**Electric multirotor cargo drone for parcel freight**

**Who needs it and why**
- A start-up will fly parcels to islands and hill villages that have no road in winter.
- It has signed its first routes and needs aircraft with its crews this season. Crews of two will fly, repair and move them by van.

**What it must do**
- Carry 40 kg in one postal carton, 368 wide × 480 long × 345 mm high.
- Hover for 20 minutes fully loaded.
- Give total thrust of at least 1.8 times the loaded weight, for gusts.
- Show the pilot the view ahead and straight down.

**Limits**
- Take-off mass with cargo: 150 kg, the top of the operator's licence class.
- Turning rotors stay inside a 4.5 m landing circle.
- Stowed in the van: 1,400 long × 1,300 wide × 1,250 mm high. Propellers may come off.
- At least 100 mm clear under the cargo, for grass and gravel.
- Traction supply: 91 V nominal, to suit the buyer's ground-test equipment.
- Works outdoors, including light rain.

**Handling and safety**
- Cargo and batteries change without tools. No battery that is lifted weighs over 10 kg.
- The crew can cut all drives from outside the rotors' reach, and lock them out for work on the aircraft.

**Volume, cost and maker**
- 12 aircraft a year.
- Parts and labour: US$60,000 each, batteries included.
- Tooling: US$15,000 in all.
- The maker is a small metalworking shop. It can't lay up or cure laminates, and two fitters do all the assembly.

# The design

**What the brief means in newtons**

At 150 kg, four rotors would each hold 368 N in hover, and 1.8 times the weight needs 662 N. I size the structure for 800 N a rotor. The other cases are a landing on two skid tips and 400 N of cargo.

**1. Four large rotors**

Eight rotors could survive a failed motor, but need twice the motors, controllers and propellers. The price decides for four. A 1,575 mm propeller 1,200 mm from the centre sweeps 2,400 + 1,575 = 3,975 mm and leaves 122 mm between neighbouring tips.

Direct drive avoids a gearbox. The motor gives 39 N·m rated and 65 N·m peak. Torque follows speed squared, so with 65 N·m at 2,200 rpm, hover at 1,550 rpm takes 65 × (1,550/2,200)² = 32 N·m. The shaft runs in two 6005 bearings. Its nut passes the lift into the lower one, where 800 N of axial load is well under half the static rating of about 6.5 kN.

**2. Aluminium, with its weight penalty**

Carbon tubes would be lighter, but this shop can't make them, and buying them in works against price and delivery. I use extruded octagonal tubes, laser-cut 7075 plates and milled fittings. Flats stop clamps from turning, and cut corners leave metal for screws. The penalty shows in the check.

**3. Arms that fold flat**

Removable arms would mean parting power and signal cables at every trip. Arms that fold up would let lift turn the hinge and load its latch. I fold them sideways about vertical pins, so lift has no moment about the hinge's axis.

- Lift at the fold makes 800 N × 610 mm = 488 N·m. The flanges' upper edges push and two 12 mm pins pull, about 34 mm below: 488,000 / 34 / 2 = 7.2 kN a pin.
- Each pin bends with 7,200 × 9 = 65 N·m. On 167 mm³ that is about 390 MPa, against about 750 MPa yield for 42CrMo4.
- The hinge halves are 7075. The lock pin screws into a steel bush, and its O-ring drags against shaking out.
- The arm tube is 50 × 70 × 1.5 mm in 6061. Just outside the hub, 800 N × 883 mm on about 5,360 mm³ makes 132 MPa, against about 240 MPa yield.

Folded, each arm lies along a brace, and a flat spring catches its tooth.

**4. A shallow box for a hub**

Two 3 mm plates stand 88 mm apart. Each arm's stub is bonded into two closed frames 155 mm apart, which take 4.6 and 5.4 kN at full thrust. Slit clamps would rely on friction here. Side webs join the frames into a box, and thin walls tie the plates near their edges.

**5. Cargo in the middle, batteries above it**

Hanging the carton on a line would need no cage, but the load would swing. A fixed cage keeps it under the centre. The camera occupies the front, so the carton enters from the rear on coated runners, with 2 mm a side between their fences. The rear gate opens with one thumb screw.

Two leg frames carry the cage, batteries and hub. Spring pins hold the posts and cross tubes in their blocks. The knee clamps on the legs rely on friction, with about 100 N of cargo on each in hover and 200 N at full thrust. Their grip isn't shown: a slip test must prove it, or they need pins too. With 150 kg on two skid tips, each skid bends with 736 N × 435 mm, about 139 MPa on 2,310 mm³; at the estimated 162 kg it is 150 MPa, against about 240 MPa yield. That leaves a factor of 1.6 for landing impact, which must still be worked out.

**6. Eight batteries that one person can lift**

Four large batteries would each weigh about 15 kg. Eight modules hold two 3.45 kg packs each and weigh about 7.6 kg with their cases. They slide in from the rear on T-shaped bars; a plug and a thumb screw release each one.

Two packs in series make 45.6 V. Four modules in parallel form a bank, and two banks in series give 91 V and 128 Ah, or 11.7 kWh.

**7. Power, stops and cables**

Loaded hover is estimated at 266 A, full thrust at 760 A for a few seconds. Copper bars lead through a 500 A fuse and a contactor rated 1,000 A for 30 s. A remote stop and a button under the hub both break the contactor's coil circuit. The avionics are fed ahead of it and stay live.

Two 16 mm² feeds and a signal cable run inside each arm. A coil in the stub gives slack, and a conduit guides them across the fold. These feeds have no fuses of their own, because a blown one would drop the aircraft. Whether the 500 A fuse clears a short before a feed burns must be worked out.

**8. The pilot's view**

A bought three-axis camera hangs 317 mm ahead of the centre. It tilts from 20° up to straight down. Gel mounts carry it at about 14 Hz, below the rotors' 26 Hz in hover.

**Making 12 a year**

- Tubes, battery rails and sliders: extruded and sawn; all but the rails are drilled in jigs. This takes five simple dies.
- Plates and busbars: laser-cut from sheet, with no press tools.
- Clamps, hinges and motor mounts: milled, with corners a 6 mm cutter can reach.
- Motor housings, shafts and pins: turned.
- Canopy: ASA vacuum-formed over one raised tool, with 3° and 8° draft on its walls.
- Windings, magnets, propellers, controllers, packs, avionics and gimbal: bought.

**Assembly**

1. Thread clamps onto the tubes, then build the cage and both leg frames.
2. Add battery rails, leg braces and skids.
3. Bolt on the lower hub plate with its power parts.
4. Lay in the bonded arm stubs, connect the feeds and close the hub.
5. Fit the braces, then the finished arms on their pins.
6. Fit front gate, camera and canopy.
7. Load batteries and carton, shut the rear gate, and fit the propellers last, with every battery unplugged.

**Service**

- A motor leaves with its saddle, after the side screws and phase plugs.
- A speed controller leaves on its own plate, after its phase plugs; its two feeds have no plugs and must be detached first.
- With propellers on, only one arm folds at a time.

**Check against the brief**

- **40 kg in the stated carton:** met for size, with 372 wide, 491 long and 362 mm high free; strength to be tested.
- **150 kg at take-off: missed.** The budget was 106.65 kg with the empty carton, or 146.65 kg loaded. The aluminium frame is heavier: 4 × 397 N of hover thrust means 162 kg. Inside the class, cargo is limited to about 28 kg, less the parachute's mass, until packs and frame are lighter. Packs of 24 instead of 32 Ah must save 16 × 3.45 × 8/32 = 13.8 kg; what the parachute and hinges add above 150 kg must come off the frame.
- **20 minutes:** 11.7 kWh / (91 V × 266 A) gives 29 minutes to empty, about 25 with a reserve. At 150 kg, 24 Ah packs give 96 Ah / (266 A × (150/162)^1.5) = 24 minutes, about 21 with that reserve. To be tested, also in winter cold, which may take more than the spare minute; then the packs must grow and the frame lose as much.
- **Thrust 1.8 times weight:** 800 / 397 = 2.0 at the heavier mass. To be tested.
- **4.5 m circle:** met, 3.98 m.
- **Van space:** 1,240 long, about 1,150 wide, 1,130 mm high with propellers off; met if the parachute adds no more than 120 mm on top. Removing the propellers takes 24 screws. With the batteries out, two people lift about 122 − 61 = 61 kg, so a ramp or trolley must be chosen.
- **100 mm under the cargo:** met, 126 mm at the lowest gusset.
- **91 V:** met; 104.4 V when full, so the power parts are rated for 120 V.
- **View:** met by the camera's travel.
- **Light rain:** to be tested. The canopy and window covers shield the hub, and the feet drain the open legs.
- **Tool-free changes, 10 kg:** met, with about 7.6 kg a module.
- **Stops:** provided, both to be tested. Lock-out: missed, as anyone can release the button; one bank's plugs must be drawn and shut in padlocked covers.
- **12 a year:** the processes suit it; the fitters' hours are to be tested on the first aircraft.
- **US$60,000 and US$15,000 tooling:** not costed. Four rotors, aluminium tubes from simple dies, laser-cut plates and a single forming tool serve them. Quotes and the fitters' hours must be added up before release.
- **Aircraft this season:** not shown; the dies, hinge tests and parachute need dates before any delivery is promised.

Weak spots: one failed motor loses the aircraft. It must get a parachute that cuts the drives before it opens, and routes clear of people wherever that can't open in time. The hinge spigots' roots and the outer ears' fillets are estimated to just reach yield at the surface at full thrust. Their fatigue life is unknown, so they need regular crack inspection. Both must be thickened until a fatigue test shows a safe life.

To do before release, as the model that follows lacks all of it:

1. Select the parachute and covers.
2. Redraw and test the hinges.
3. Measure a rotor's hover current, then order the packs.
4. Weigh the aircraft and lighten the frame until it keeps to 150 kg.
5. Settle the knee clamps' grip, the landing impact, the feeds' protection and the costs.

design.py (build123d, millimetres) builds the pieces and their assembly, and ends with product, the parts list, where each made piece names the folder of its shop programs. Its other words: bodies: what moves as one, the first standing still; joins: how the copies of a body hold; joints: a tree, each at 0 in the pose drawn; stops: copies that meet at the end of a range; cables: drawn only; order: each copy with the way it comes from, and how far; show: about six seconds of the product at work; bends: pressed aside as the other moves; carries: the load of its use; yearly: how many are made in a year; spec: the ratings, loads, sizes and flows of such a product; drives: what moves each axis; tools: tool points with their payload; balances: it walks, flies, swims or balances. Part 1 of 4:

FILE: design.py
"""GD-150Q heavy-lift cargo quadcopter: four direct-drive rotors on folding arms, eight battery modules, a cage for 40 kg."""

import math
from collections import defaultdict
from contextlib import contextmanager

from build123d import *


BOTH = (1, -1)
UP, DOWN, RIGHT, LEFT, BACK, FRONT = (0, 0, 1), (0, 0, -1), (1, 0, 0), (-1, 0, 0), (0, 1, 0), (0, -1, 0)
ON, UNDER = (Align.CENTER, Align.CENTER, Align.MIN), (Align.CENTER, Align.CENTER, Align.MAX)

# Metric threads: pitch, and clearance hole
PITCH = {3: 0.5, 4: 0.7, 5: 0.8, 6: 1}
CLEAR = {3: 3.4, 4: 4.5, 5: 5.5, 6: 6.6}
LEAD_IN = 0.3
CUTTER_R = 3.5  # usual inside corner of milled fittings

# Octagonal tubes: width, depth, corner cut, corner radius
ARM_TUBE, ARM_WALL = (50, 70, 13, 5), 1.5
FRAME_TUBE, FRAME_WALL = (48, 34, 10, 5), 1.2
SKID_WALL = 1.8
CLAMP_PLAY, BOND_GAP, CLAMP_LEAD = 0.05, 0.2, 0.6  # a side; the tubes are drawn after extruding, to 0.15 over and between their flats
THICK, THIN = 3, 2  # the two plate gauges

# Slit blocks and rings on the frame tube
BLOCK_W, BLOCK_D, BLOCK_CUT = 56, 40, 12.5
BLOCK_L, KNEE_L, RING_L, DECK_CLAMP_L, GATE_CLAMP_L = 26, 64, 10, 22, 44.6
BLOCK_ACROSS, BLOCK_ALONG, KNEE_ALONG, SIDE_ACROSS = 44, 16, 26, 29  # screw pitches
EAR_W, EAR_OUT, PINCH_OUT, SLIT = 16, 12, 7, 2
KEY_L, KEY_W, KEY_HOLE_Z = 24, 16, 6  # the hub hanger's key, in a window of the rack plate
CROSS_PIN_D, CROSS_PIN_L = 5, 55  # flush through each tube block and its tube; it bears 3.4 kN

# Leg frames
FRAME_Y = 150
SKID_X, SKID_Z, SKID_L, SKID_CAP = 430, 20, 1228, 6
SPLAY = 9.5
LEG_FROM, LEG_RING_AT, KNEE_AT, LEG_BLOCK_AT = 42, 391, 561, 779  # along the leg, from the skid's axis
LEG_L = LEG_BLOCK_AT + BLOCK_L / 2 - LEG_FROM
FOOT_W, FOOT_D, FOOT_SOCKET, FOOT_FLOOR, FOOT_SOLE, FOOT_BOLTS = 60, 41, 30, 4, 8, (8, 22)
DRAIN_D, DRAIN_X = 5.5, 19  # at the low side of the foot's floor, for the rain that enters the leg's open top
KEEL_L, KEEL_T, KEEL_FROM, KEEL_BOLT_AT, KEEL_BOLT_Y = 68, 8, 23, 30, 28
CAP_PLUG, CAP_CHAMFER, CAP_SCREW_X, CAP_SCREW_IN = 16, 1.5, 9, 7
TOP_Z, TOP_BLOCK_X, HANGER_X = 837, 275, (0, 150, -150)
KNEE_Z, KNEE_BLOCK_X, DECK_CLAMP_X = 584, 281, 107
RACK_Z, RACK_H, RACK_L = 777, 87, 894

# Cargo cage
POST_X, POST_TOP_AT, POST_FOOT_AT, POST_RING_Z = 229, 516, 166, (225, 406)
POST_L = 400
FLOOR_Z, FLOOR_BLOCK_X, FLOOR_RING_X = 155, 183, 72
PAD_X, PAD_IN, PAD_OUT, PAD_T, PAD_RAMP, PAD_SCREW = 186, 14, 10, 3, 4, (6.3, 90)  # from the fence's inner face
FENCE_H, FENCE_T, FENCE_END, FLARE_L, FLARE_W = 15, 2.5, 158, 36, 14.5
GATE_Z, GATE_LUG, GATE_OUT, GATE_BAR, RUNG_X, END_RUNG = 350, 31, 73, 14, (0, 117, -117, 211, -211), (221, -34)
LUG_R, LATCH_NOSE, LATCH_RAMP, GATE_PIN_D, GATE_PIN_L, GATE_BORE = 7, 14, (8, 3), 6, 50, 6.03
REAR_GATE_BAR, REAR_RUNG_X, GATE_SWING = 20, (0, 98, -98, 196, -196), 146.1
RUNG_D, RUNG_L = 6, 45
CARTON = (368, 480, 345)

# Battery modules, each two 6S packs in a case
BATTERY_X = [side * x for side in BOTH for x in (45, 136, 227, 408)]
BATTERY_Z, CASE_W, CASE_H, CASE_L, CASE_R = 694, 80, 152, 460, 5
SHELL_T, CAP_FACE, CAP_RIM, CASE_SCREW_Z = 0.5, 2, 10, 30
PACK, FOAM, BED_W = (67.2, 212, 120), (416, 100, 6), 67
MODULE_FUSE, MODULE_FUSE_X, MODULE_FUSE_Y = (19, 68, 11), -20, 50
PLUG_W, PLUG_H, PLUG_L, PLUG_Z, SOCKET_FLANGE, SOCKET_SCREW_X = 32, 16, 22, 52, 4, 22
MONITOR, MONITOR_X = (20, 70, 7), 22
HANDLE_D, HANDLE_PITCH, HANDLE_H, HANDLE_Z = 8, 88, 35, -16
NUT_W, NUT_H, NUT_UNDER, NUT_SLOT, CAP_BOSS = 7, 3.2, 4.4, (11, 3.4), 11
SLIDER_W, SLIDER_NECK, SLIDER_H, SLIDER_HEAD = 26, 12, 17, 3
NOSE_L, NOSE_TAPER, NOSE_RAMP, SLIDER_WALL = 16, 3, 1.1, 1.2
RAIL_L, RAIL_PLAY, RAIL_GAP, RAIL_WALL, RAIL_LIP = 339.5, 0.3, 17, 1.2, 1.5
SHOE_W, SHOE_FROM, SHOE_H, SHOE_T, SHOE_SCREW_X, SHOE_SCREW_Z, LATCH_Z = 40, 2, 23, 10, 15.5, 17, 18.5

# Hub; ROOT_AT gives distances from the centre along an arm
HUB_Z, HUB_GAP = 888, 88
ARM_Z = HUB_Z + THICK + HUB_GAP / 2
DECK_Z = HUB_Z + 2 * THICK + HUB_GAP
LOWER_HUB, UPPER_HUB = (266, 324), (254, 313)  # to the sides, and to the cut corners
STUB_FROM, ROOT_AT, ROOT_W, ROOT_T, ROOT_BOLT = 135, (150, 305), 86, 14, 32
WEB_SCREW_Z, WEB_HOLE_D, WEB_HOLE_X, ROOT_WAIST = (22, 37), 52, 33, (6, 17)
WALL_AT, WALL_L, WALL_TAB, WALL_TAB_X = 246, 340, 30, (-120, 0, 120)
STANDOFF_AT, STANDOFF_D, HANGER_SCREW_Y = 235, 8, 10
LEAD_Y, LEAD_X = 202, [side * x for side in BOTH for x in (20, 46, 72, 98)]
SIDE_GROMMET_X, FRONT_GROMMET, SENSOR_GROMMET = 100, (0, -120), (142, 231)
HATCH_W, HATCH_L, HATCH_Y = 90, 240, 20  # opening over the fuse, the contactor and the lugs
GROMMET_HOLE, SIGNAL_HOLE, STOP_XY, STOP_HOLE, STOP_PANEL = 20, 14, (215, 60), 16.2, 2
FRONT_WINDOW, FRONT_WINDOW_AT, SIDE_WINDOW, SIDE_WINDOW_AT, COVER_LAP, COVER_T = (112, 56), (70, -202), (78, 130), (182, -25), 7, 0.8

# Canopy
CANOPY_SIDE, CANOPY_CORNER, CANOPY_WALL, CANOPY_GAP = 263, 321, 1.3, 0.5
BAND_H, BAND_DRAFT, CANOPY_DRAFT = 102, 3, 8
DOME_H, DOME_R_X, DOME_R_Y = 221, 555, 1090
CREST_H, CREST_R, CREST_W, CREST_L, CREST_DRAFT = 239, 1000, 104, 410, 20
NOTCH_W, NOTCH_H, CANOPY_SCREW_Y, CANOPY_SCREW_Z = 54, 82, 38.5, (12, 79)

# Arms
ROTOR_AT, FOLD_AT, TIP_AT = 1200, 590, 1250
ARM_ANGLES = (225, 315, 45, 135)  # front left, front right, rear right, rear left
BLADE_ANGLES = (89, 95, -7, 80)  # from the arm
# For transport the one-piece propellers come off first, by six screws each; then all four arms fold into their catches.
# With the propellers on, one arm at a time folds for service, its blade and its neighbour's set so:
FOLDING_BLADE, STANDING_BLADE = (65, 62, 58, 62), 115
PIN_Y, KNUCKLE_D, KNUCKLE_H = 42, 18, 18
PIN_D = 12  # both pins pull against the flanges' upper edge, and so carry the rotor's moment in bending
FLANGE_T, SPIGOT_L, COLLAR_WALL, COLLAR_SCREW_X, COLLAR_SCREW_Z = 12, 44, 2.5, (20, 42), 14
FOLD, FACE_RELIEF, SHANK_D = 134.2, 0.05, PIN_D - 0.05
FOLD_BORE, MOUTH_R, THROAT_CHAMFER, KNUCKLE_LEAD, LOCK_NOSE, LOCK_NOSE_D = (35, 62, 9.5, 5.5), 3, 1, 1, 3.5, 9
CATCH_W, CATCH_T, CATCH_BACK, CATCH_FRONT, CATCH_WINDOW, CATCH_SCREW_X, CATCH_PAD = 26, 0.8, 5, 35, (13, 16, 30.5, 6), 8, 2
TOOTH = [(28, 16, CUTTER_R), (42, 21, 1), (42, 23, 1), (32.6, 29.9, 1.5), (27.1, 24.4, 3.2)]  # out from the arm's axis, and down
PIN_HEAD_D, PIN_HEAD_H, CLIP_BORE, CLIP_D, CLIP_T, CLIP_MOUTH, CLIP_LAND, CLIP_UNDER = 14, 1.5, 9, 18.5, 1.1, 7.6, 2, 0.2
LOCK_HEAD_D, LOCK_HEAD_H, LOCK_SHANK, LOCK_L, LOCK_TURNS = 14, 12, 64, 77, 16
LOCK_NECK_D, LOCK_NECK_TOP = 12, 4
LOCK_COLLAR_H = 1  # under the neck, as wide as the head
O_RING_BORE, O_RING_CORD, O_RING_GROOVE, O_RING_UNDER = 9.5, 1.5, 2, 4
BUSH_FLANGE_D, BUSH_FLANGE_T, BUSH_L = 22, 6, 7
SLEEVE_FRONT, SLEEVE_WALL = 4, 1.6
BRACE_Y, BRACE_END_X, BRACE_SOCKET, SPLICE_L, BRACE_FOOT = 433, 342, 34, 68, 6
SPLICE_SCREW_X, END_SCREW_X, BRACE_SCREW_Z = (9, 26), (-9, -25), 10
MAST_Y, RANGE_X = 60, 142
MOUNT_W, MOUNT_H, MOUNT_RING_L, MOUNT_RING_AT, TIP_BLOCK_L = 60, 78, 14, (1158, 1182), 56
TIP_SCREW_AT, SADDLE_SCREW_AT, SADDLE_SCREW_Z = (1211, 1234), (1206, 1230), 29
SADDLE_L, SADDLE_TOP, SADDLE_T, CHEEK_T, CHEEK_FROM = 104, 50, 6, 4, 20
ESC, ESC_AT, ESC_RING_AT, WIRE_HOLE_AT, WIRE_HOLE_D = (150, 42, 70), 1073, 977.5, 935, 25
TRAY_SCREW_Z, ESC_SCREWS = 10, [(x, z) for x in (-60, 60) for z in (-27, 27)]
BULLET_AT, BULLET_Y, BULLET_L, BULLET_Z = 1198, -46, 56, (16, 1, -14)
LEAD_D, FEED_D, PHASE_D, THIN_D = 6, 8.5, 6, 3

# Motor, from its foot up
CAN_D, CAN_BORE, CAN_FROM, CAN_TO, BELL_TOP, BELL_T = 151.5, 146, 22, 86, 103, 6
GROOVE_W, GROOVE_DEEP, GROOVE_Z = 0.9, 0.4, range(30, 76, 3)
BELL_SPIGOT, BELL_BORE, BELL_SCREW_Z, SPOKES, VENT_Z, CROWN_SINK = 7.5, 132, 81.8, 6, 89, 9
VENT_CUTTER, VENT_PATH, VENT_ARC = 40, 84.5, 28
BASE_FOOT_D, BASE_BOLT_CIRCLE, BASE_RIBS, BASE_POCKET, HUB_TOP = 80, 64, 12, (27.5, 37, 17), 84
STATOR_D, STATOR_BORE, STATOR_FROM, STATOR_L, SLOTS, POLES = 138, 62, 30, 48, 36, 42
SHAFT_D, SHAFT_BORE, BEARING_D, BEARING_W, BEARING_Z, WAVE_H = 25, 16, 47, 12, (10, 72.2), 2.2
SHAFT_END, SHAFT_NUT_H, SHAFT_FLANGE_D, SHAFT_FLANGE_T, PILOT_D = -1.5, 8.2, 54, 8, 20
SHAFT_HOLLOW, SHAFT_HOLLOW_TO, HUB_BORE, HUB_HOLLOW, HUB_HOLLOW_Z = 19, 92, 39, 54, (27, 65)
PROP_D, PROP_HUB_D, PROP_HUB_H, PROP_BOLT_CIRCLE, PROP_CAP_T, PROP_WASHER_T = 1575, 60, 16, 40, 3, 1.8
# Blade rows: radius, chord, pitch angle, thickness, height of the leading edge
BLADE = [(18, 44, 0, 13, 8), (50, 47, 1, 12, 9), (82, 56, 9, 11, 13), (120, 84, 19, 11, 15), (170, 112, 21, 11, 15), (230, 122, 19.5, 10.5, 15), (330, 114, 16, 9.5, 15),
         (450, 98, 12.5, 8, 16), (570, 80, 10, 6.5, 17), (680, 63, 8.5, 5, 18), (745, 52, 7.5, 4, 18), (772, 42, 7, 3.2, 14), (PROP_D / 2, 22, 7, 2.4, 6)]

# Gimbal camera
CAMERA_Y, CAMERA_Z, BALL_D, CAMERA_DOWN = -317, 417, 68, 20
DAMPER_PITCH, DAMPER_D, DAMPER_BELLY, DAMPER_H = 62, 9, 13, 10
ENCODER, ENCODER_Y = (74, 40, 46), -196

# Power distribution and avionics
POST_H, BAR_T, BAR_W, BAR_EAR, BAR_GAP, SOLDER_D, SOLDER_OUT = 20, 4, 20, 8, 6, 4.5, 8
BAR_Z = HUB_Z + THICK + POST_H
MID_Y, BANK_Y = (LEAD_Y + j * (BAR_GAP + BAR_W) / 2 for j in BOTH)
BAR_X, MID_L, BANK_L, BANK_TAB, PLUS_END, MINUS_Y = 25, 242, 105, (72, 170), -60, (57, -88)
LUG_W, LUG_T, LUG_REACH, LUG_D, LUG_BARREL, CONE_WASHER_T = 12, 2, 24, 7.5, 11, 1.5
SENSOR_Y, FUSE_Y, CONTACTOR_Y, CONTACTOR_PITCH, CONTACTOR_FEET = 110, (132, 76), 3, 70, 52
PRECHARGE, PRECHARGE_X, AVIONICS_FUSE, AVIONICS_FUSE_XY = (28, 56, 22), 100, (40, 14, 14), [(66, 54), (66, 72)]
TRAY, BUFFERS, BUFFER_H, BUFFER_STUD = (132, 74), [(x, y) for x in (-58, 58) for y in (-29, 29)], 15, 10
BOARD, BOARD_R, BOARD_Y, BOARD_HOLES, BOARD_UP, BOARD_T = (120, 64), 3, -170, [(x, y) for x in (-55, 55) for y in (-27, 27)], 8, 1.6
CONVERTER, CONVERTER_X, RADIO, RADIO_Y, UNIT_EAR, UNIT_EAR_T = (58, 74, 24), 190, (86, 56, 22), 175, 7, 5
RECEIVER, RECEIVER_AT = (28, 50, 18), (78, 82)


# ---------------------------------------------------------------- sketches and holes

def outline(corners, plane=Plane.XY):
    """A face from its corners, (x, y) or (x, y, radius)."""
    if sum(a[0] * b[1] - b[0] * a[1] for a, b in zip(corners, corners[1:] + corners[:1])) < 0:
        corners = corners[::-1]
    turns = []
    for before, corner, after in zip(corners[-1:] + corners, corners, corners[1:] + corners[:1]):
        tip = Vector(corner[:2])
        back, on = ((Vector(c[:2]) - tip).normalized() for c in (before, after))
        half, radius = math.radians(back.get_angle(on)) / 2, sum(corner[2:])
        turns.append([tip + back * radius / math.tan(half), tip + (back + on).normalized() * radius * (1 / math.sin(half) - 1), tip + on * radius / math.tan(half)] if radius else [tip])
    edges = []
    for turn, following in zip(turns, turns[1:] + turns[:1]):
        edges += [Edge.make_three_point_arc(*turn)] if turn[1:] else []
        edges.append(Edge.make_line(turn[-1], following[0]))
    return plane * Face(Wire(edges))


def mirrored(half):
    """The corners of a right half, and those of the left after them."""
    return half + [(-c[0], *c[1:]) for c in half[::-1]]


def octagon_corners(tube, grow=0.0):
    width, depth, cut, radius = tube
    x, y, c, r = width / 2 + grow, depth / 2 + grow, cut + grow * (2 - math.sqrt(2)), radius + grow
    return mirrored([(x - c, -y, r), (x, c - y, r), (x, y - c, r), (x - c, y, r)])


def octagon(tube, grow=0.0, plane=Plane.XY):
    return outline(octagon_corners(tube, grow), plane)


def hub_shape(side, corner, radius):
    """A square with its corners cut square to the arms."""
    return 2 * side, 2 * side, 2 * side - corner * math.sqrt(2), radius


def turned(corners):
    """Revolves a half section of (radius, z) corners about z."""
    revolve(outline(corners, Plane.XZ), Axis.Z)


def seat(point, normal=UP):
    """Where a screw's head bears; z points out of the work."""
    return Location(Plane(origin=point, z_dir=normal))


def seats_of(places, seats, over=0.0):
    """The seats of a piece at each of its places, lifted over what the screws clamp."""
    return [place * s * Pos(0, 0, over) for place in places for s in seats]


def circle_of(count, diameter, z, first=0.0, normal=UP):
    return [Rot(0, 0, first + 360 * k / count) * seat((diameter / 2, 0, z), normal) for k in range(count)]


def drill(seats, diameter, depth):
    with Locations(*seats):
        Cylinder(diameter / 2, depth, align=UNDER, mode=Mode.SUBTRACT)


def tap(seats, size, engaged):
    """Blind threads: tapped and then drilled 1.5 pitches further each, to a 118 degree point."""
    core, thread = (size - PITCH[size]) / 2, engaged + 1.5 * PITCH[size]
    hole = thread + 1.5 * PITCH[size]
    with BuildPart() as tool:
        turned([(0, 0), (size / 2, 0), (size / 2, -thread), (core, -thread), (core, -hole), (0, -hole - 0.6 * core)])
    with Locations(*seats):
        add(tool.part, mode=Mode.SUBTRACT)


def plate(corners, thickness, holes=(), windows=()):
    """A flat plate: its outline, round holes as (x, y, diameter), and windows as lists of corners."""
    with BuildPart() as part:
        with BuildSketch():
            add(outline(corners))
            if windows:
                add([outline(window) for window in windows], mode=Mode.SUBTRACT)
            for diameter in sorted({hole[2] for hole in holes}):
                with Locations(*[hole[:2] for hole in holes if hole[2] == diameter]):
                    Circle(diameter / 2, mode=Mode.SUBTRACT)
        extrude(amount=thickness)
    return part.part


def rectangle(width, height, radius, x=0.0, y=0.0):
    return [(x + i * width / 2, y + j * height / 2, radius) for i, j in ((1, -1), (1, 1), (-1, 1), (-1, -1))]


def cross_braced(width, height, web, y=0.0):
    """Four triangular windows that leave an X of webs."""
    a, b = width / 2, height / 2
    along, up = web / 2 * math.hypot(a, b) / b, web / 2 * math.hypot(a, b) / a
    return ([[(s * along, y, 5), (s * a, y - b + up, 5), (s * a, y + b - up, 5)] for s in BOTH]
            + [[(0, y + s * up, 5), (a - along, y + s * b, 5), (along - a, y + s * b, 5)] for s in BOTH])


def tube(section, wall, length, holes=()):
    """An octagonal tube along z from 0; holes as (seats, diameter), each through one wall."""
    with BuildPart() as part:
        extrude(octagon(section), length)
        extrude(octagon(section, -wall), length, mode=Mode.SUBTRACT)
        for seats, diameter in holes:
            drill(seats, diameter, wall + 1)
    return part.part


def side_seats(along, offsets, half_width=ARM_TUBE[0] / 2):
    """Seats on both x sides of a tube that runs along z."""
    return [seat((i * half_width, y, z), (i, 0, 0)) for z in along for i in BOTH for y in offsets]


def mouth(face):
    """The edges of the bore in a face."""
    return max(face.inner_wires(), key=lambda w: w.length).edges()


def lead_in(face, size=LEAD_IN):
    chamfer(mouth(face), size)


def clamp_bore(section, length):
    """The way for a tube through a clamp, with a lead-in at each end."""
    extrude(octagon(section, CLAMP_PLAY), length / 2, both=True, mode=Mode.SUBTRACT)
    for end in (0, -1):
        lead_in(faces().sort_by(Axis.Z)[end], CLAMP_LEAD)


# ---------------------------------------------------------------- slit blocks: the tube runs along z, the plate lies on -y

BLOCK_SEATS = [seat((i * BLOCK_ACROSS / 2, -BLOCK_D / 2, j * BLOCK_ALONG / 2), FRONT) for i in BOTH for j in BOTH]
LEG_PIN_SEAT = seat((0, -BLOCK_D / 2, 0), FRONT)
KNEE_SEATS = [seat((i * BLOCK_ACROSS / 2, -BLOCK_D / 2, j * KNEE_ALONG), FRONT) for i in BOTH for j in (-1, 0, 1)]
KNEE_SIDE_SEATS = [seat((BLOCK_W / 2, -SIDE_ACROSS / 2, j * KNEE_ALONG / 2), RIGHT) for j in BOTH]
RING_SEATS = [seat((BLOCK_W / 2, j * SIDE_ACROSS / 2, 0), RIGHT) for j in BOTH]
HANGER_H = HUB_Z - TOP_Z
HANGER_SEATS = [seat((HANGER_H, j * HANGER_SCREW_Y, 0), RIGHT) for j in BOTH]
HANGER_POST = HANGER_SCREW_Y + 6
HANGER_FACE_SEATS = [seat((HANGER_H - 9, -HANGER_POST, k * BLOCK_ALONG / 2), FRONT) for k in BOTH]
CROSS_PIN_SEAT = seat((BLOCK_W / 2, 0, 0), RIGHT)


def pinch_seats(ear, along=(0,), depth=BLOCK_D):
    return [seat((EAR_W / 2, ear * (depth / 2 + PINCH_OUT), z), RIGHT) for z in along]


KNEE_PINCH = pinch_seats(1, (KNEE_L / 4, -KNEE_L / 4))


def clamp_corners(square, ear, width=BLOCK_W, depth=BLOCK_D, cut=BLOCK_CUT):
    """A clamp's outline. The corners named in square stay full to take screws; the ears stand on side ear of y."""
    corners = []
    for i, j in ((1, -1), (1, 1), (-1, 1), (-1, -1)):
        x, y = i * width / 2, j * depth / 2
        cut_off = [(x, y - j * cut, 5), (x - i * cut, y, 5)][::i * j]
        corners += [(x, y, 2)] if (i, j) in square else cut_off
        if i == j == ear:
            corners += [(ear * EAR_W / 2, y, CUTTER_R), (ear * EAR_W / 2, y + ear * EAR_OUT, 2), (-ear * EAR_W / 2, y + ear * EAR_OUT, 2), (-ear * EAR_W / 2, y, CUTTER_R)]
    return corners


def slit_clamp(corners, length, ear, pinch, section=FRAME_TUBE):
    """Body, bore, slit and pinch holes of a clamp, in the open part."""
    extrude(outline(corners), length / 2, both=True)
    clamp_bore(section, length)
    with Locations((0, ear * 35, 0)):
        Box(SLIT, 70, length, mode=Mode.SUBTRACT)
    drill(pinch, CLEAR[4], EAR_W / 2)
    drill(pinch, 4, EAR_W)


PLATE_SIDE, NARROW_SIDE = {(1, -1), (-1, -1)}, {(1, -1), (1, 1)}


def tube_block():
    slit_clamp(clamp_corners(PLATE_SIDE, 1), BLOCK_L, 1, pinch_seats(1))
    tap(BLOCK_SEATS, 4, 5)


def make_tube_block():
    """The slit takes up the play; a cross pin places the block and carries the pull along the tube."""
    with BuildPart() as block:
        tube_block()
        drill([CROSS_PIN_SEAT], CROSS_PIN_D, BLOCK_W)
    return block.part


def make_leg_block():
    """A tube block with a hole for the bolt that pins the leg."""
    with BuildPart() as block:
        tube_block()
        drill([LEG_PIN_SEAT], 6.2, 4)
    return block.part


def make_knee_block():
    with BuildPart() as block:
        slit_clamp(clamp_corners(PLATE_SIDE, 1), KNEE_L, 1, KNEE_PINCH)
        tap(KNEE_SEATS, 4, 5)
        tap(KNEE_SIDE_SEATS, 4, 6)
    return block.part


def make_hub_hanger():
    x, y, post = BLOCK_W / 2, BLOCK_D / 2, HANGER_POST
    with BuildPart() as hanger:
        top = [(x + 4, -y, 4), (x + 8, -post, 4), (HANGER_H, -post, 2), (HANGER_H, post, 2), (x + 8, post, 4), (x + 4, y, 4)]
        slit_clamp(top + clamp_corners(PLATE_SIDE | NARROW_SIDE, 1)[2:], BLOCK_L, 1, pinch_seats(1))
        with BuildSketch():
            with Locations((x + 5, 0)):
                SlotOverall(24, 8, rotation=90)
        extrude(amount=BLOCK_L / 2, both=True, mode=Mode.SUBTRACT)
        extrude(outline(rectangle(KEY_W, KEY_L, 3), Plane.XZ.offset(y)), THICK)
        tap(BLOCK_SEATS, 4, 5)
        drill([seat((0, -y - THICK, k * KEY_HOLE_Z), FRONT) for k in BOTH], 2.8, 2 * THICK + 1)
        tap(HANGER_SEATS, 5, 9)
        tap(HANGER_FACE_SEATS, 3, 6)
    return hanger.part


def make_cage_hanger():
    with BuildPart() as hanger:
        slit_clamp(clamp_corners(PLATE_SIDE, -1), BLOCK_L, -1, pinch_seats(-1))
        tap(BLOCK_SEATS[2:], 4, 5)
    return hanger.part


def make_tube_ring():
    with BuildPart() as ring:
        slit_clamp(clamp_corners(NARROW_SIDE, -1), RING_L, -1, pinch_seats(-1))
        tap(RING_SEATS, 4, 6)
    return ring.part


def make_deck_clamp():
    with BuildPart() as clamp:
        slit_clamp(clamp_corners(NARROW_SIDE, -1), DECK_CLAMP_L, -1, pinch_seats(-1))
        tap(RING_SEATS, 4, 5)
    return clamp.part


LUG_SEAT = seat((0, -GATE_LUG, GATE_CLAMP_L / 2))


def gate_clamp(nose=LUG_R):
    y = BLOCK_D / 2
    lug = [(-LUG_R, -y, CUTTER_R), (-LUG_R, -GATE_LUG - nose, 6), (LUG_R, -GATE_LUG - nose, 6), (LUG_R, -y, CUTTER_R)]
    slit_clamp(clamp_corners(set(), 1) + lug, GATE_CLAMP_L, 1, pinch_seats(1))


def make_gate_clamp():
    with BuildPart() as clamp:
        gate_clamp()
        drill([LUG_SEAT], 6.2, GATE_CLAMP_L)
    return clamp.part


def make_hinge_clamp():
    # Reamed for the rear gate's shoulder screw, so that the gate's far end sags only 0.6
    with BuildPart() as clamp:
        gate_clamp()
        drill([LUG_SEAT], GATE_BORE, GATE_CLAMP_L)
    return clamp.part


def make_latch_clamp():
    # The ramps on its lug lead the rear gate's plates over and under it
    tip, top, (run, rise) = -GATE_LUG - LATCH_NOSE, GATE_CLAMP_L / 2, LATCH_RAMP
    with BuildPart() as clamp:
        gate_clamp(LATCH_NOSE)
        for k in BOTH:
            extrude(outline([(tip, k * top), (tip + run, k * top), (tip, k * (top - rise))], Plane.YZ), LUG_R, both=True, mode=Mode.SUBTRACT)
        tap([LUG_SEAT], 6, 10)
    return clamp.part


# ---------------------------------------------------------------- legs and skids

LEAN = Rot(0, 0, SPLAY)  # the skid ring's ears follow the leg
KEEL_SEAT = LEAN * seat((EAR_W / 2, KEEL_BOLT_AT, 0), RIGHT)
FOOT_SEATS = [seat((-FOOT_W / 2, 0, z), LEFT) for z in FOOT_BOLTS]
CAP_SEATS = [seat((i * CAP_SCREW_X, FRAME_TUBE[1] / 2, -CAP_SCREW_IN), BACK) for i in BOTH]


def make_skid_ring():
    """The foot stands on its ears; one screw draws the ears shut and holds them to the keel."""
    lean, half, top = math.radians(SPLAY), EAR_W / 2, LEG_FROM - FOOT_FLOOR
    x, y, cut = FRAME_TUBE[0] / 2 + 3, SKID_Z, 11.5
    tip = lambda i: (i * half * math.cos(lean) - top * math.sin(lean), i * half * math.sin(lean) + top * math.cos(lean), 2)
    root = lambda i: (i * half / math.cos(lean) - y * math.tan(lean), y, 3.2)
    lower = mirrored([(x - cut, -y, 6), (x, cut - y, 6), (x, y - cut, 6)])
    with BuildPart() as ring:
        extrude(outline(lower[:3] + [(x - cut, y, 5), root(1), tip(1), tip(-1), (root(-1)[0] - 0.2, y + 1.2, 3.2)] + lower[3:]), RING_L / 2, both=True)
        clamp_bore(FRAME_TUBE, RING_L)
        with Locations(LEAN * Pos(0, top, 0)):
            Box(SLIT, 2 * top, RING_L, mode=Mode.SUBTRACT)
        drill([KEEL_SEAT], CLEAR[4], half)
        drill([KEEL_SEAT], 4, EAR_W)
    return ring.part


def make_foot():
    """A socket for the leg, whose end bears on z = 0, on a sole that stands on the ears of two skid rings; the keel holds them to it."""
    with BuildPart() as foot:
        extrude(octagon((FOOT_W, FOOT_D, 13, 6), plane=Plane.XY.offset(-FOOT_FLOOR)), FOOT_FLOOR + FOOT_SOCKET)
        extrude(outline(rectangle(EAR_W + KEEL_T, KEEL_L, 2, -KEEL_T / 2), Plane.XY.offset(-FOOT_FLOOR)), FOOT_SOLE)
        fillet([e for e in foot.edges().filter_by(Axis.Z) if e.length < FOOT_SOLE + 0.1 and abs(e.center().Y) < FOOT_D / 2 + 0.1 and abs(e.center().X) < EAR_W + 0.1], 5.2)
        extrude(octagon(FRAME_TUBE, BOND_GAP), FOOT_SOCKET, mode=Mode.SUBTRACT)
        lead_in(foot.faces().sort_by(Axis.Z)[-1])
        extrude(outline(rectangle(KEEL_T, KEEL_L, 2, -(EAR_W + KEEL_T) / 2), Plane.XY.offset(KEEL_FROM - LEG_FROM)), LEG_FROM - KEEL_FROM - FOOT_FLOOR)
        drill([seat((-EAR_W / 2 - KEEL_T, j * KEEL_BOLT_Y, KEEL_BOLT_AT - LEG_FROM), LEFT) for j in BOTH], 4.2, KEEL_T)
        drill([seat((DRAIN_X, 0, -FOOT_FLOOR), DOWN)], DRAIN_D, FOOT_FLOOR)
        drill(FOOT_SEATS, CLEAR[4], FOOT_W / 2)
        drill(FOOT_SEATS, 4, FOOT_W)
    return foot.part


def make_leg():
    bolts = [seat((i * FRAME_TUBE[0] / 2, 0, z), (i, 0, 0)) for i in BOTH for z in FOOT_BOLTS]
    return tube(FRAME_TUBE, FRAME_WALL, LEG_L, [(bolts, CLEAR[4]), ([seat((0, -FRAME_TUBE[1] / 2, LEG_BLOCK_AT - LEG_FROM), FRONT)], 6.2)])


SKID_ENDS = [Pos(0, 0, SKID_L), Rot(0, 180, 0)]


def make_skid():
    return tube(FRAME_TUBE, SKID_WALL, SKID_L, [(seats_of(SKID_ENDS, CAP_SEATS), CLEAR[3])])


def make_skid_cap():
    """Plugs the skid's end; its sole reaches down to the ground."""
    sole = SKID_Z - FRAME_TUBE[1] / 2
    with BuildPart() as cap:
        extrude(octagon((FRAME_TUBE[0] + 1, FRAME_TUBE[1] + sole, 10, 5), plane=Plane(origin=(0, -sole / 2, 0))), SKID_CAP)
        chamfer(cap.faces().sort_by(Axis.Z)[-1].edges(), CAP_CHAMFER)
        extrude(octagon(FRAME_TUBE, -SKID_WALL - BOND_GAP), -CAP_PLUG)
        chamfer(cap.faces().sort_by(Axis.Z)[0].edges(), LEAD_IN)
        tap(seats_of([Location()], CAP_SEATS, -SKID_WALL - BOND_GAP), 3, 7)
    return cap.part


TOP_L, KNEE_TUBE_L, FLOOR_L = (2 * x + BLOCK_L for x in (TOP_BLOCK_X, KNEE_BLOCK_X, FLOOR_BLOCK_X))


def pinned_tube(length, last=None):
    """Drilled for the cross pins of two tube blocks: one at its start, and one at last or at its end."""
    return tube(FRAME_TUBE, FRAME_WALL, length, [(side_seats((BLOCK_L / 2, last or length - BLOCK_L / 2), (0,), FRAME_TUBE[0] / 2), CROSS_PIN_D)])


def make_top_tube():
    return pinned_tube(TOP_L)


def make_knee_tube():
    return pinned_tube(KNEE_TUBE_L)


def make_floor_tube():
    return pinned_tube(FLOOR_L)


def make_post():
    return pinned_tube(POST_L, POST_TOP_AT - POST_FOOT_AT + BLOCK_L / 2)


# ---------------------------------------------------------------- the front leg frame; the rear one is the same, turned round

FLIP = {1: Location(), -1: Rot(0, 180, 0)}  # keeps a piece's +x outward on the left side
X_UP, X_DOWN = Rot(0, -90, 0), Rot(0, 90, 0)
LEG = {i: Pos(i * SKID_X, -FRAME_Y, SKID_Z) * Rot(0, -i * SPLAY, 0) for i in BOTH}
PLATE_Y = FRAME_Y + BLOCK_D / 2


def on_leg(i, at):
    return LEG[i] * Pos(0, 0, at) * FLIP[i]


def on_cross(x, z, turn=X_UP):
    return Pos(x, -FRAME_Y, z) * turn


def on_post(i, z):
    return on_cross(i * POST_X, z, FLIP[i])


def rack_seats():
    blocks = [on_cross(x, TOP_Z) for x in (*HANGER_X, TOP_BLOCK_X, -TOP_BLOCK_X)] + [on_leg(i, LEG_BLOCK_AT) for i in BOTH]
    return seats_of(blocks, BLOCK_SEATS, THICK)


def knee_gusset_seats(i):
    return seats_of([on_leg(i, KNEE_AT)], KNEE_SEATS, THICK) + seats_of([on_cross(i * KNEE_BLOCK_X, KNEE_Z)], BLOCK_SEATS, THICK)


def post_gusset_seats(i):
    return seats_of([on_cross(i * POST_X, KNEE_Z)], BLOCK_SEATS[2:], THICK) + seats_of([on_post(i, POST_TOP_AT)], BLOCK_SEATS, THICK)


def floor_gusset_seats(i):
    return seats_of([on_post(i, POST_FOOT_AT), on_cross(i * FLOOR_BLOCK_X, FLOOR_Z)], BLOCK_SEATS, THICK)


def upright_holes(seats, x, z, size=4):
    """Screw holes of an upright plate whose origin lies at x, z."""
    return [(s.position.X - x, s.position.Z - z, CLEAR[size]) for s in seats]


RAIL_FLOOR = BATTERY_Z + CASE_H / 2 + SLIDER_H - SLIDER_HEAD - RACK_Z  # the sliders' wings lie here, over the rack plate's lower edge
RAIL_SIDE, RAIL_ROOF = SLIDER_W / 2 + RAIL_PLAY, RAIL_FLOOR + SLIDER_HEAD + RAIL_PLAY + 0.1


def tee_slot(x, edge, beyond, under):
    """The corners of a T slot that is open to y = edge; it clears a rail's inside by beyond, and by under below."""
    neck, head, low, high = RAIL_GAP / 2 + 0.4, RAIL_SIDE + beyond, RAIL_FLOOR - under, RAIL_ROOF + beyond
    return [(x + c[0], *c[1:]) for c in mirrored([(neck, edge), (neck, low), (head, low, 1.6), (head, high, 1.6)])[::-1]]


LEG_PIN_SEATS = seats_of([on_leg(i, LEG_BLOCK_AT) for i in BOTH], [LEG_PIN_SEAT], THICK)


def rack_plate(more_holes):
    end = RACK_L / 2
    slots = {x: tee_slot(x, 0, 0.4, 0.4) for x in BATTERY_X}
    slots.update({i * 300: [(i * 273, 0, 2), (i * 275, -8, 3), (i * 322, 0)][::i] for i in BOTH})  # a tab over each leg block
    edge = [c for x in sorted(slots) for c in slots[x]] + mirrored([(end, 0, 3), (end, 47, 6), (303, 76, 6), (292, RACK_H, 6)])
    holes = upright_holes(rack_seats(), 0, RACK_Z) + upright_holes(LEG_PIN_SEATS, 0, RACK_Z, 6)
    holes += [(x + i * SHOE_SCREW_X, SHOE_SCREW_Z, CLEAR[4]) for x in BATTERY_X for i in BOTH]
    return plate(edge, THICK, holes + more_holes, [rectangle(KEY_L + 0.4, KEY_W + 0.4, 3.2, x, TOP_Z - RACK_Z) for x in HANGER_X])


def make_front_rack_plate():
    return rack_plate([])


def make_rear_rack_plate():
    return rack_plate([(x, LATCH_Z, CLEAR[4]) for x in BATTERY_X])


def make_knee_gusset():
    return plate([(-16, 28, 3), (79, 28, 3), (91, -42, 3), (34, -49, 3), (28, -28, 3), (-16, -28, 3)], THICK, upright_holes(knee_gusset_seats(1), KNEE_BLOCK_X, KNEE_Z))


def make_post_gusset():
    return plate(mirrored([(29, -17, 3), (29, 38, 3), (14, 56, 3)]), THICK, upright_holes(post_gusset_seats(1), POST_X, POST_TOP_AT))


def make_floor_gusset():
    return plate([(29, 28, 3), (-62, 28, 3), (-62, -29, 3), (-28, -29, 3), (29, -5, 3)], THICK, upright_holes(floor_gusset_seats(1), POST_X, FLOOR_Z))


def make_leg_brace():
    """Ties the front and rear leg of one side; y runs up the legs from their rings."""
    knee, outer = KNEE_AT - LEG_RING_AT, FRAME_Y + SIDE_ACROSS / 2
    holes = [(i * outer, knee + j * KNEE_ALONG / 2, CLEAR[4]) for i in BOTH for j in BOTH] + [(i * FRAME_Y + j * SIDE_ACROSS / 2, 0, CLEAR[4]) for i in BOTH for j in BOTH]
    edge = mirrored([(PLATE_Y + 40, -8, 4), (PLATE_Y + 40, 8, 4), (PLATE_Y, knee - 42, 10), (PLATE_Y, knee + 22, 3)])
    return plate(edge, THIN, holes, cross_braced(2 * FRAME_Y, knee - 20, 14, knee / 2 + 7))


def make_cage_side():
    height = POST_RING_Z[1] - POST_RING_Z[0]
    holes = [(i * FRAME_Y + j * SIDE_ACROSS / 2, k * height / 2, CLEAR[4]) for i in BOTH for j in BOTH for k in BOTH]
    return plate(rectangle(2 * PLATE_Y + 2, height + 16, 4), THIN, holes, cross_braced(2 * FRAME_Y + 10, height - 16, 12))


def make_cage_floor():
    holes = [(i * FLOOR_RING_X, j * FRAME_Y + k * SIDE_ACROSS / 2, CLEAR[4]) for i in BOTH for j in BOTH for k in BOTH]
    holes += [(i * (PAD_X + PAD_SCREW[0]), j * PAD_SCREW[1], CLEAR[3]) for i in BOTH for j in BOTH]
    return plate(rectangle(FLOOR_L, 2 * PLATE_Y, 4), THIN, holes, cross_braced(FLOOR_L - 36, 2 * FRAME_Y - 40, 14))


PAD_SEATS = [seat((PAD_SCREW[0], j * PAD_SCREW[1], 0), DOWN) for j in BOTH]


def make_cargo_pad():
    # A PTFE-coated runner from floor tube to floor tube; its flared fence centres the carton within 2
    both_ends = lambda half: half + [(c[0], -c[1], *c[2:]) for c in half[::-1]]
    bend, tip, rise = FENCE_END - FLARE_L, FLARE_W + FENCE_T, PAD_RAMP * math.tan(math.radians(30))
    with BuildPart() as pad:
        extrude(outline(both_ends([(-PAD_IN, PLATE_Y), (tip, PLATE_Y), (tip, bend + FLARE_L / 2, 6), (PAD_OUT, bend, 6)])), PAD_T)
        extrude(outline(both_ends([(0, bend, 20), (FLARE_W, FENCE_END, 1), (tip, FENCE_END - 1, 1), (FENCE_T, bend - 0.5, 20 - FENCE_T)])), FENCE_H)
        for j in BOTH:
            extrude(outline([(j * PLATE_Y, PAD_T), (j * (PLATE_Y - PAD_RAMP), PAD_T), (j * PLATE_Y, PAD_T - rise)], Plane.YZ), tip, both=True, mode=Mode.SUBTRACT)
        drill(PAD_SEATS, 3, PAD_T)
    return pad.part


GATE_PIN_SEATS = [seat((i * POST_X, 0, RUNG_L / 2 + THIN)) for i in BOTH]
RUNG_SEATS = [seat((0, 0, k * RUNG_L / 2), (0, 0, k)) for k in BOTH]
FRONT_RUNGS = [(x, -GATE_OUT) for x in RUNG_X] + [(i * END_RUNG[0], END_RUNG[1]) for i in BOTH]
REAR_RUNGS = [(x, -GATE_OUT) for x in REAR_RUNG_X]


def gate_plate(half, rungs, eyes):
    """A flat U round the carton's end, with an eye at each post; half: the corners of its right half; eyes: the right and the left bore."""
    with BuildPart() as gate:
        with BuildSketch():
            add(outline(mirrored(half)))
            for i, bore in zip(BOTH, eyes):
                with Locations((i * POST_X, 0)):
                    Circle(8)
                    Circle(bore / 2, mode=Mode.SUBTRACT)
            with Locations(*rungs):
                Circle(CLEAR[3] / 2, mode=Mode.SUBTRACT)
        extrude(amount=THIN)
    return gate.part


def make_front_gate_plate():
    last, front, back = max(RUNG_X), -GATE_OUT - GATE_BAR / 2, -GATE_OUT + GATE_BAR / 2
    return gate_plate([(last + 8, front, 8), (POST_X + 7, 0), (POST_X - 7, 0), (last - 5, back, 6)], FRONT_RUNGS, (6.2, 6.2))


def make_rear_gate_plate():
    # Its goosenecks swing clear of the posts, so that the open gate stops with its bar on a leg
    neck, front, back = max(REAR_RUNG_X), -GATE_OUT - REAR_GATE_BAR / 2, -GATE_OUT + REAR_GATE_BAR / 2
    return gate_plate([(neck + 7, front, 8), (neck + 7, -23, 6), (POST_X + 3, -6), (POST_X - 3, 6), (neck - 5, -15, 12), (neck - 5, back, 6)], REAR_RUNGS, (GATE_BORE, CLEAR[6]))


def spacer_rod(diameter, length, size, engaged):
    with BuildPart() as rod:
        Cylinder(diameter / 2, length)
        chamfer(rod.edges().filter_by(GeomType.CIRCLE), LEAD_IN)
        tap([seat((0, 0, k * length / 2), (0, 0, k)) for k in BOTH], size, engaged)
    return rod.part


def make_rung():
    return spacer_rod(RUNG_D, RUNG_L, 3, 6)


def make_carton():
    with BuildPart() as carton:
        Box(*CARTON, align=ON)
        fillet(carton.edges(), 2)
        with Locations((0, 0, 3)):
            Box(*[size - 6 for size in CARTON], align=ON, mode=Mode.SUBTRACT)
        with Locations((0, 0, CARTON[2]), (0, 0, 0)):
            Box(1.5, CARTON[1] - 6, 8, mode=Mode.SUBTRACT)  # the seam between the flaps
    return carton.part


# ---------------------------------------------------------------- battery modules

CASE_END, CASE_FLOOR = CASE_L / 2 - CAP_FACE, SHELL_T - CASE_H / 2
SLIDER_SCREW_Y = CASE_END - CAP_RIM / 2
CAP_SIDE_SEATS = [seat((i * (CASE_W / 2 - SHELL_T), j * CASE_SCREW_Z, CAP_RIM / 2), (i, 0, 0)) for i in BOTH for j in BOTH]
SHOE_SEATS = [seat((i * SHOE_SCREW_X, SHOE_SCREW_Z, SHOE_T)) for i in BOTH]
SLIDER_ENDS = [seat((0, SLIDER_H, k * SLIDER_SCREW_Y), BACK) for k in BOTH]
SLIDER_STOP = seat((0, SLIDER_H, -PLATE_Y - THICK - 2.8), BACK)  # this screw's head is caught between the rear plate and a thumb screw
SOCKET_SEATS = [seat((i * SOCKET_SCREW_X, PLUG_Z, 0)) for i in BOTH]
HANDLE_SEATS = [seat((0, HANDLE_Z + j * HANDLE_PITCH / 2, 0)) for j in BOTH]
CAP_TOP_SEAT = seat((0, CASE_H / 2 - SHELL_T, CAP_RIM / 2), BACK)
NUT_SLOT_Y, NUT_SLOT_Z = CASE_H / 2 - SHELL_T - NUT_UNDER - NUT_SLOT[1] / 2, (CAP_RIM - NUT_W) / 2 - 0.1


def make_battery_shoe():
    with BuildPart() as shoe:
        extrude(outline(tee_slot(0, SHOE_FROM, RAIL_WALL + 0.1, RAIL_LIP + 0.05) + mirrored([(SHOE_W / 2, SHOE_FROM, 2), (SHOE_W / 2, SHOE_H, 2)])), SHOE_T)
        drill(SHOE_SEATS + [seat((0, LATCH_Z, SHOE_T))], 4, SHOE_T)
    return shoe.part


def make_battery_rail():
    # A lipped channel along z; it lies in two shoes, and guides a slider all the way between the rack plates
    gap, outer, low = RAIL_GAP / 2, RAIL_SIDE + RAIL_WALL, RAIL_FLOOR - RAIL_LIP
    outside = mirrored([(gap, low, 0.5), (outer, low, 1.6), (outer, RAIL_ROOF + RAIL_WALL, 1.6)])
    inside = mirrored([(gap, RAIL_FLOOR, 0.5), (RAIL_SIDE, RAIL_FLOOR, 0.4), (RAIL_SIDE, RAIL_ROOF, 0.4)])
    with BuildPart() as rail:
        extrude(outline(outside + inside[::-1]), RAIL_L / 2, both=True)
    return rail.part


def make_battery_slider():
    """A hollow T along z; its foot lies on y = 0. The nose at +z tapers all round, to find the rail."""
    neck, head, end, wing = SLIDER_NECK / 2, SLIDER_W / 2, CASE_L / 2, SLIDER_H - SLIDER_HEAD
    with BuildPart() as slider:
        extrude(outline(mirrored([(neck, 0, 0.5), (neck, wing), (head, wing, 1.4), (head, SLIDER_H, 1.4)])), end, both=True)
        extrude(outline(rectangle(SLIDER_NECK - 2 * SLIDER_WALL, wing - 2, 0.5, 0, wing / 2 + 1)), end, both=True, mode=Mode.SUBTRACT)
        extrude(outline([(SLIDER_H, end), (SLIDER_H, end - NOSE_L / 2), (SLIDER_H - NOSE_RAMP, end)], Plane.YZ), head, both=True, mode=Mode.SUBTRACT)
        for i in BOTH:
            extrude(outline([(wing, end), (wing, end - NOSE_L / 2), (wing + NOSE_RAMP, end)], Plane.YZ.offset(i * neck)), head, dir=(i, 0, 0), mode=Mode.SUBTRACT)
            extrude(outline([(i * head, end), (i * head, end - NOSE_L), (i * (head - NOSE_TAPER), end)], Plane.XZ), SLIDER_H, dir=BACK, mode=Mode.SUBTRACT)
        drill(SLIDER_ENDS, 8.2, SLIDER_HEAD + 1)
        drill(SLIDER_ENDS, CLEAR[4], SLIDER_H)
        drill([SLIDER_STOP], 3, SLIDER_HEAD + 1)
    return slider.part


SHELL_FLANGE = CASE_W / 2 - 0.25


def make_battery_shell():
    """Half of a case: a shallow channel along y, whose side wall lies on z = 0."""
    half, inner = CASE_H / 2, CASE_R - SHELL_T
    with BuildPart() as shell:
        extrude(outline([(half, SHELL_FLANGE), (half, 0, CASE_R), (-half, 0, CASE_R), (-half, SHELL_FLANGE), (SHELL_T - half, SHELL_FLANGE),
                         (SHELL_T - half, SHELL_T, inner), (half - SHELL_T, SHELL_T, inner), (half - SHELL_T, SHELL_FLANGE)], Plane.XZ), CASE_END, both=True)
        drill([seat((i * CASE_SCREW_Z, j * SLIDER_SCREW_Y, 0), DOWN) for i in BOTH for j in BOTH], CLEAR[3], SHELL_T)
        drill([seat((half, j * SLIDER_SCREW_Y, CASE_W / 2), RIGHT) for j in BOTH], CLEAR[4], SHELL_T)
    return shell.part

def battery_cap():
    """The face lies under z = 0, the rim and its bosses reach into the case. A slot in the top boss holds the steel nut for the slider."""
    x, y = CASE_W / 2 - SHELL_T, CASE_H / 2 - SHELL_T
    extrude(outline(rectangle(CASE_W, CASE_H, CASE_R)), -CAP_FACE)
    extrude(outline(rectangle(2 * x, 2 * y, CASE_R - SHELL_T + 0.1)), CAP_RIM)
    boss = lambda z: [(x - 2, z - 7, CUTTER_R), (x - 12, z - 4, 2), (x - 12, z + 4, 2), (x - 2, z + 7, CUTTER_R)]
    pocket = [(x - 2, 2 - y, CUTTER_R)] + boss(-CASE_SCREW_Z) + boss(CASE_SCREW_Z) + [(x - 2, y - 2, CUTTER_R), (12, y - 2, CUTTER_R), (8, y - CAP_BOSS, 2)]
    extrude(outline(mirrored(pocket)), CAP_RIM, mode=Mode.SUBTRACT)
    tap(CAP_SIDE_SEATS, 3, 7.5)
    extrude(outline(rectangle(*NUT_SLOT, 1.6, 0, NUT_SLOT_Y), Plane.XY.offset(NUT_SLOT_Z)), CAP_RIM, mode=Mode.SUBTRACT)
    drill([CAP_TOP_SEAT], CLEAR[4], CAP_BOSS)


def make_battery_cap():
    with BuildPart() as cap:
        battery_cap()
    return cap.part


def make_battery_plug_cap():
    with BuildPart() as cap:
        battery_cap()
        extrude(outline(rectangle(PLUG_W + 0.2, PLUG_H + 0.2, CUTTER_R + 0.1, 0, PLUG_Z)), -CAP_FACE, mode=Mode.SUBTRACT)
        drill(SOCKET_SEATS, CLEAR[3], CAP_FACE)
        drill(HANDLE_SEATS, CLEAR[4], CAP_FACE)
    return cap.part


HANDLE_FEET = [seat((0, j * HANDLE_PITCH / 2, 0), DOWN) for j in BOTH]


def make_battery_handle():
    half, top = HANDLE_PITCH / 2, HANDLE_H - HANDLE_D / 2
    with BuildPart() as handle:
        with BuildLine(Plane.YZ):
            FilletPolyline((-half, 0), (-half, top), (half, top), (half, 0), radius=12)
        with BuildSketch(Plane((0, -half, 0))):
            Circle(HANDLE_D / 2)
        sweep()
        drill(HANDLE_FEET, 4, 10)
    return handle.part


def make_battery_pack():
    with BuildPart() as pack:
        Box(*PACK, align=ON)
        fillet(pack.edges(), 3)
    return pack.part


def fuse_block(size):
    with BuildPart() as fuse:
        Box(*size, align=ON)
        fillet(fuse.edges(), 2)
    return fuse.part


def make_module_fuse():
    return fuse_block(MODULE_FUSE)


def make_cell_monitor():
    return fuse_block(MONITOR)


def make_pack_foam():
    return plate(rectangle(*FOAM[:2], 5), FOAM[2])


def make_pack_bed():
    return plate(rectangle(BED_W, FOAM[0], 5), FOAM[2])


def make_battery_socket():
    with BuildPart() as socket:
        extrude(outline(rectangle(2 * SOCKET_SCREW_X + 10, PLUG_H + 6, CUTTER_R + 3)), SOCKET_FLANGE)
        extrude(outline(rectangle(PLUG_W, PLUG_H, CUTTER_R)), -14)
        extrude(outline(rectangle(PLUG_W - 4, PLUG_H - 4, 2), Plane.XY.offset(SOCKET_FLANGE)), -13, mode=Mode.SUBTRACT)
        drill([seat((i * SOCKET_SCREW_X, 0, SOCKET_FLANGE)) for i in BOTH], 3, SOCKET_FLANGE)
    return socket.part


def make_battery_plug():
    with BuildPart() as plug:
        extrude(outline(rectangle(PLUG_W, PLUG_H, CUTTER_R)), PLUG_L)
        extrude(outline(rectangle(PLUG_W - 4, PLUG_H - 4, 2)), -12)
    return plug.part


# ---------------------------------------------------------------- hub; in an arm's coordinates x runs outward and z = 0 is its axis

ARMS = [Pos(0, 0, ARM_Z) * Rot(0, 0, angle) for angle in ARM_ANGLES]
SIDES = [Rot(0, 0, 90 * k) for k in range(4)]
ALONG_ARM = Location(Plane.YZ)  # lays a tube or a clamp's z along x
ROOT_SEATS = [seat((at, j * ROOT_BOLT, HUB_GAP / 2 + THICK)) for at in ROOT_AT for j in BOTH]
HUB_HANGER_XY = [(x, j * FRAME_Y + k * HANGER_SCREW_Y) for x in HANGER_X for j in BOTH for k in BOTH]
STANDOFF_XY = [(STANDOFF_AT, 0), (0, STANDOFF_AT), (-STANDOFF_AT, 0), (0, -STANDOFF_AT)]
WEB_SEATS = [seat((0, j * ROOT_W / 2, k * z), (0, j, 0)) for j in BOTH for k in BOTH for z in WEB_SCREW_Z]
LOWER_GROMMETS, SIGNAL_GROMMETS = [(x, LEAD_Y) for x in LEAD_X], [FRONT_GROMMET, SENSOR_GROMMET, (-SENSOR_GROMMET[1], SENSOR_GROMMET[0])]
FRONT_WINDOWS, SIDE_WINDOWS = ([(i * x, y) for i in BOTH] for x, y in (FRONT_WINDOW_AT, SIDE_WINDOW_AT))
UPPER_GROMMETS = [(SIDE_GROMMET_X, 0), (-SIDE_GROMMET_X, 0), FRONT_GROMMET]
CONTACTOR_STUDS = [(BAR_X, CONTACTOR_Y + j * CONTACTOR_PITCH / 2) for j in BOTH]
BAR_POSTS = [(i * x, y) for x, y in ((MID_L / 2, MID_Y), BANK_TAB) for i in BOTH]
FUSE_POSTS, PLUS_POSTS, MINUS_POSTS = [(BAR_X, y) for y in FUSE_Y], [CONTACTOR_STUDS[1], (BAR_X, PLUS_END)], [(-BAR_X, y) for y in MINUS_Y]
INSULATOR_XY = BAR_POSTS + FUSE_POSTS + PLUS_POSTS[1:] + MINUS_POSTS
PRECHARGE_XY = [(PRECHARGE_X, j * (PRECHARGE[1] / 2 + UNIT_EAR)) for j in BOTH]
CONTACTOR_XY = [(BAR_X + 31, CONTACTOR_Y + j * CONTACTOR_FEET / 4) for j in BOTH]
CONVERTER_XY = [(i * CONVERTER_X, j * (CONVERTER[1] / 2 + UNIT_EAR)) for i in BOTH for j in BOTH]
RADIO_XY = [(i * (RADIO[0] / 2 + UNIT_EAR), RADIO_Y) for i in BOTH]
RECEIVER_XY = [(RECEIVER_AT[0], RECEIVER_AT[1] + j * (RECEIVER[1] / 2 + UNIT_EAR)) for j in BOTH]


def quarter_turns(corners):
    """Four copies of a window, one for each side of the hub."""
    copies = [corners]
    for _ in range(3):
        copies.append([(-c[1], c[0], *c[2:]) for c in copies[-1]])
    return copies


def hub_plate(size, holes, windows=()):
    bolts = [(s.position.X, s.position.Y, CLEAR[5]) for s in seats_of(ARMS, ROOT_SEATS)]
    tabs = [w for x in WALL_TAB_X for w in quarter_turns([c[:2] for c in rectangle(WALL_TAB + 0.3, THIN + 0.3, 0, x, WALL_AT)])]
    return plate(octagon_corners(hub_shape(*size, 12)), THICK, bolts + [(*p, CLEAR[4]) for p in STANDOFF_XY] + holes, tabs + list(windows))


def make_lower_hub_plate():
    holes = [(*p, CLEAR[5]) for p in HUB_HANGER_XY] + [(*p, GROMMET_HOLE) for p in LOWER_GROMMETS] + [(*p, CLEAR[6]) for p in INSULATOR_XY]
    holes += [(*p, CLEAR[4]) for p in CONTACTOR_XY] + [(*p, 3) for p in PRECHARGE_XY] + [(*STOP_XY, STOP_HOLE)] + [(*p, SIGNAL_HOLE) for p in SIGNAL_GROMMETS]
    windows = [rectangle(*FRONT_WINDOW, 8, *p) for p in FRONT_WINDOWS] + [rectangle(*SIDE_WINDOW, 8, *p) for p in SIDE_WINDOWS]
    return hub_plate(LOWER_HUB, holes, windows)


def window_cover(window):
    # Bonded under a window of the lower hub plate, it keeps fingers, spray and grit from the busbars
    return plate(rectangle(*(size + 2 * COVER_LAP for size in window), 8 + COVER_LAP), COVER_T)


def make_front_cover():
    return window_cover(FRONT_WINDOW)


def make_side_cover():
    return window_cover(SIDE_WINDOW)


def make_upper_hub_plate():
    holes = [(*p, GROMMET_HOLE) for p in UPPER_GROMMETS] + [(*p, CLEAR[4]) for p in BUFFERS] + [(*p, 3) for p in CONVERTER_XY + RADIO_XY + RECEIVER_XY]
    holes += [(x, BOARD_Y + y, CLEAR[3]) for x, y in BOARD_HOLES]
    windows = [w for i in BOTH for w in quarter_turns([(i * 66, 150, 8), (i * 88, 150, 8), (i * 166, 228, 6), (i * 66, 228, 8)])]
    windows += quarter_turns([(128, 108, 8), (212, 192, 8), (192, 212, 8), (108, 128, 8)]) + [rectangle(HATCH_W, HATCH_L, 24, 0, HATCH_Y)]
    windows += [rectangle(CONVERTER[0] - 12, CONVERTER[1] - 12, 8, i * CONVERTER_X) for i in BOTH] + [rectangle(RADIO[0] - 12, RADIO[1] - 12, 8, 0, RADIO_Y)]
    return hub_plate(UPPER_HUB, holes, windows)


def make_hub_wall():
    # Stands between the plates on tabs
    half, tabs = HUB_GAP / 2, []
    for x in WALL_TAB_X:
        tabs += [(x - WALL_TAB / 2, -half), (x - WALL_TAB / 2, -half - THICK), (x + WALL_TAB / 2, -half - THICK), (x + WALL_TAB / 2, -half)]
    lower = [(-WALL_L / 2, -half)] + tabs + [(WALL_L / 2, -half)]
    return plate(lower + [(x, -y) for x, y in lower[::-1]], THIN, windows=[rectangle(72, HUB_GAP - 24, 8, x) for x in (-123, -41, 41, 123)])


def make_hub_standoff():
    return spacer_rod(STANDOFF_D, HUB_GAP, 4, 7)


def root_clamp(length):
    """A closed frame, bonded round the arm, which runs along x; two bolts clamp it between the hub plates. The sides are tapped for the webs."""
    back, y, z, (deep, high) = Plane.YZ.offset(-ROOT_T / 2), ROOT_W / 2, HUB_GAP / 2, ROOT_WAIST
    waist = [(y, -high, 2), (y - deep, deep - high, 8), (y - deep, high - deep, 8), (y, high, 2)]
    extrude(outline(mirrored([(y, -z, 2), *waist, (y, z, 2)]), back), length)
    extrude(octagon(ARM_TUBE, BOND_GAP, back), length, mode=Mode.SUBTRACT)
    lead_in(faces().sort_by(Axis.X)[0], CLAMP_LEAD)
    drill([seat((0, j * ROOT_BOLT, HUB_GAP / 2)) for j in BOTH], CLEAR[5], HUB_GAP)
    drill(WEB_SEATS, 5, ROOT_W / 2 - ROOT_BOLT)


def make_root_clamp():
    with BuildPart() as clamp:
        root_clamp(ROOT_T)
    return clamp.part


def make_root_web():
    # Two of them box an arm's clamps, and turn its moment into a pull on the lower plate and a push on the upper
    span = ROOT_AT[1] - ROOT_AT[0]
    holes = [(i * span / 2, k * z, CLEAR[5]) for i in BOTH for k in BOTH for z in WEB_SCREW_Z] + [(i * WEB_HOLE_X, 0, WEB_HOLE_D) for i in BOTH]
    return plate(rectangle(span + ROOT_T, HUB_GAP - 2, 2), THIN, holes)
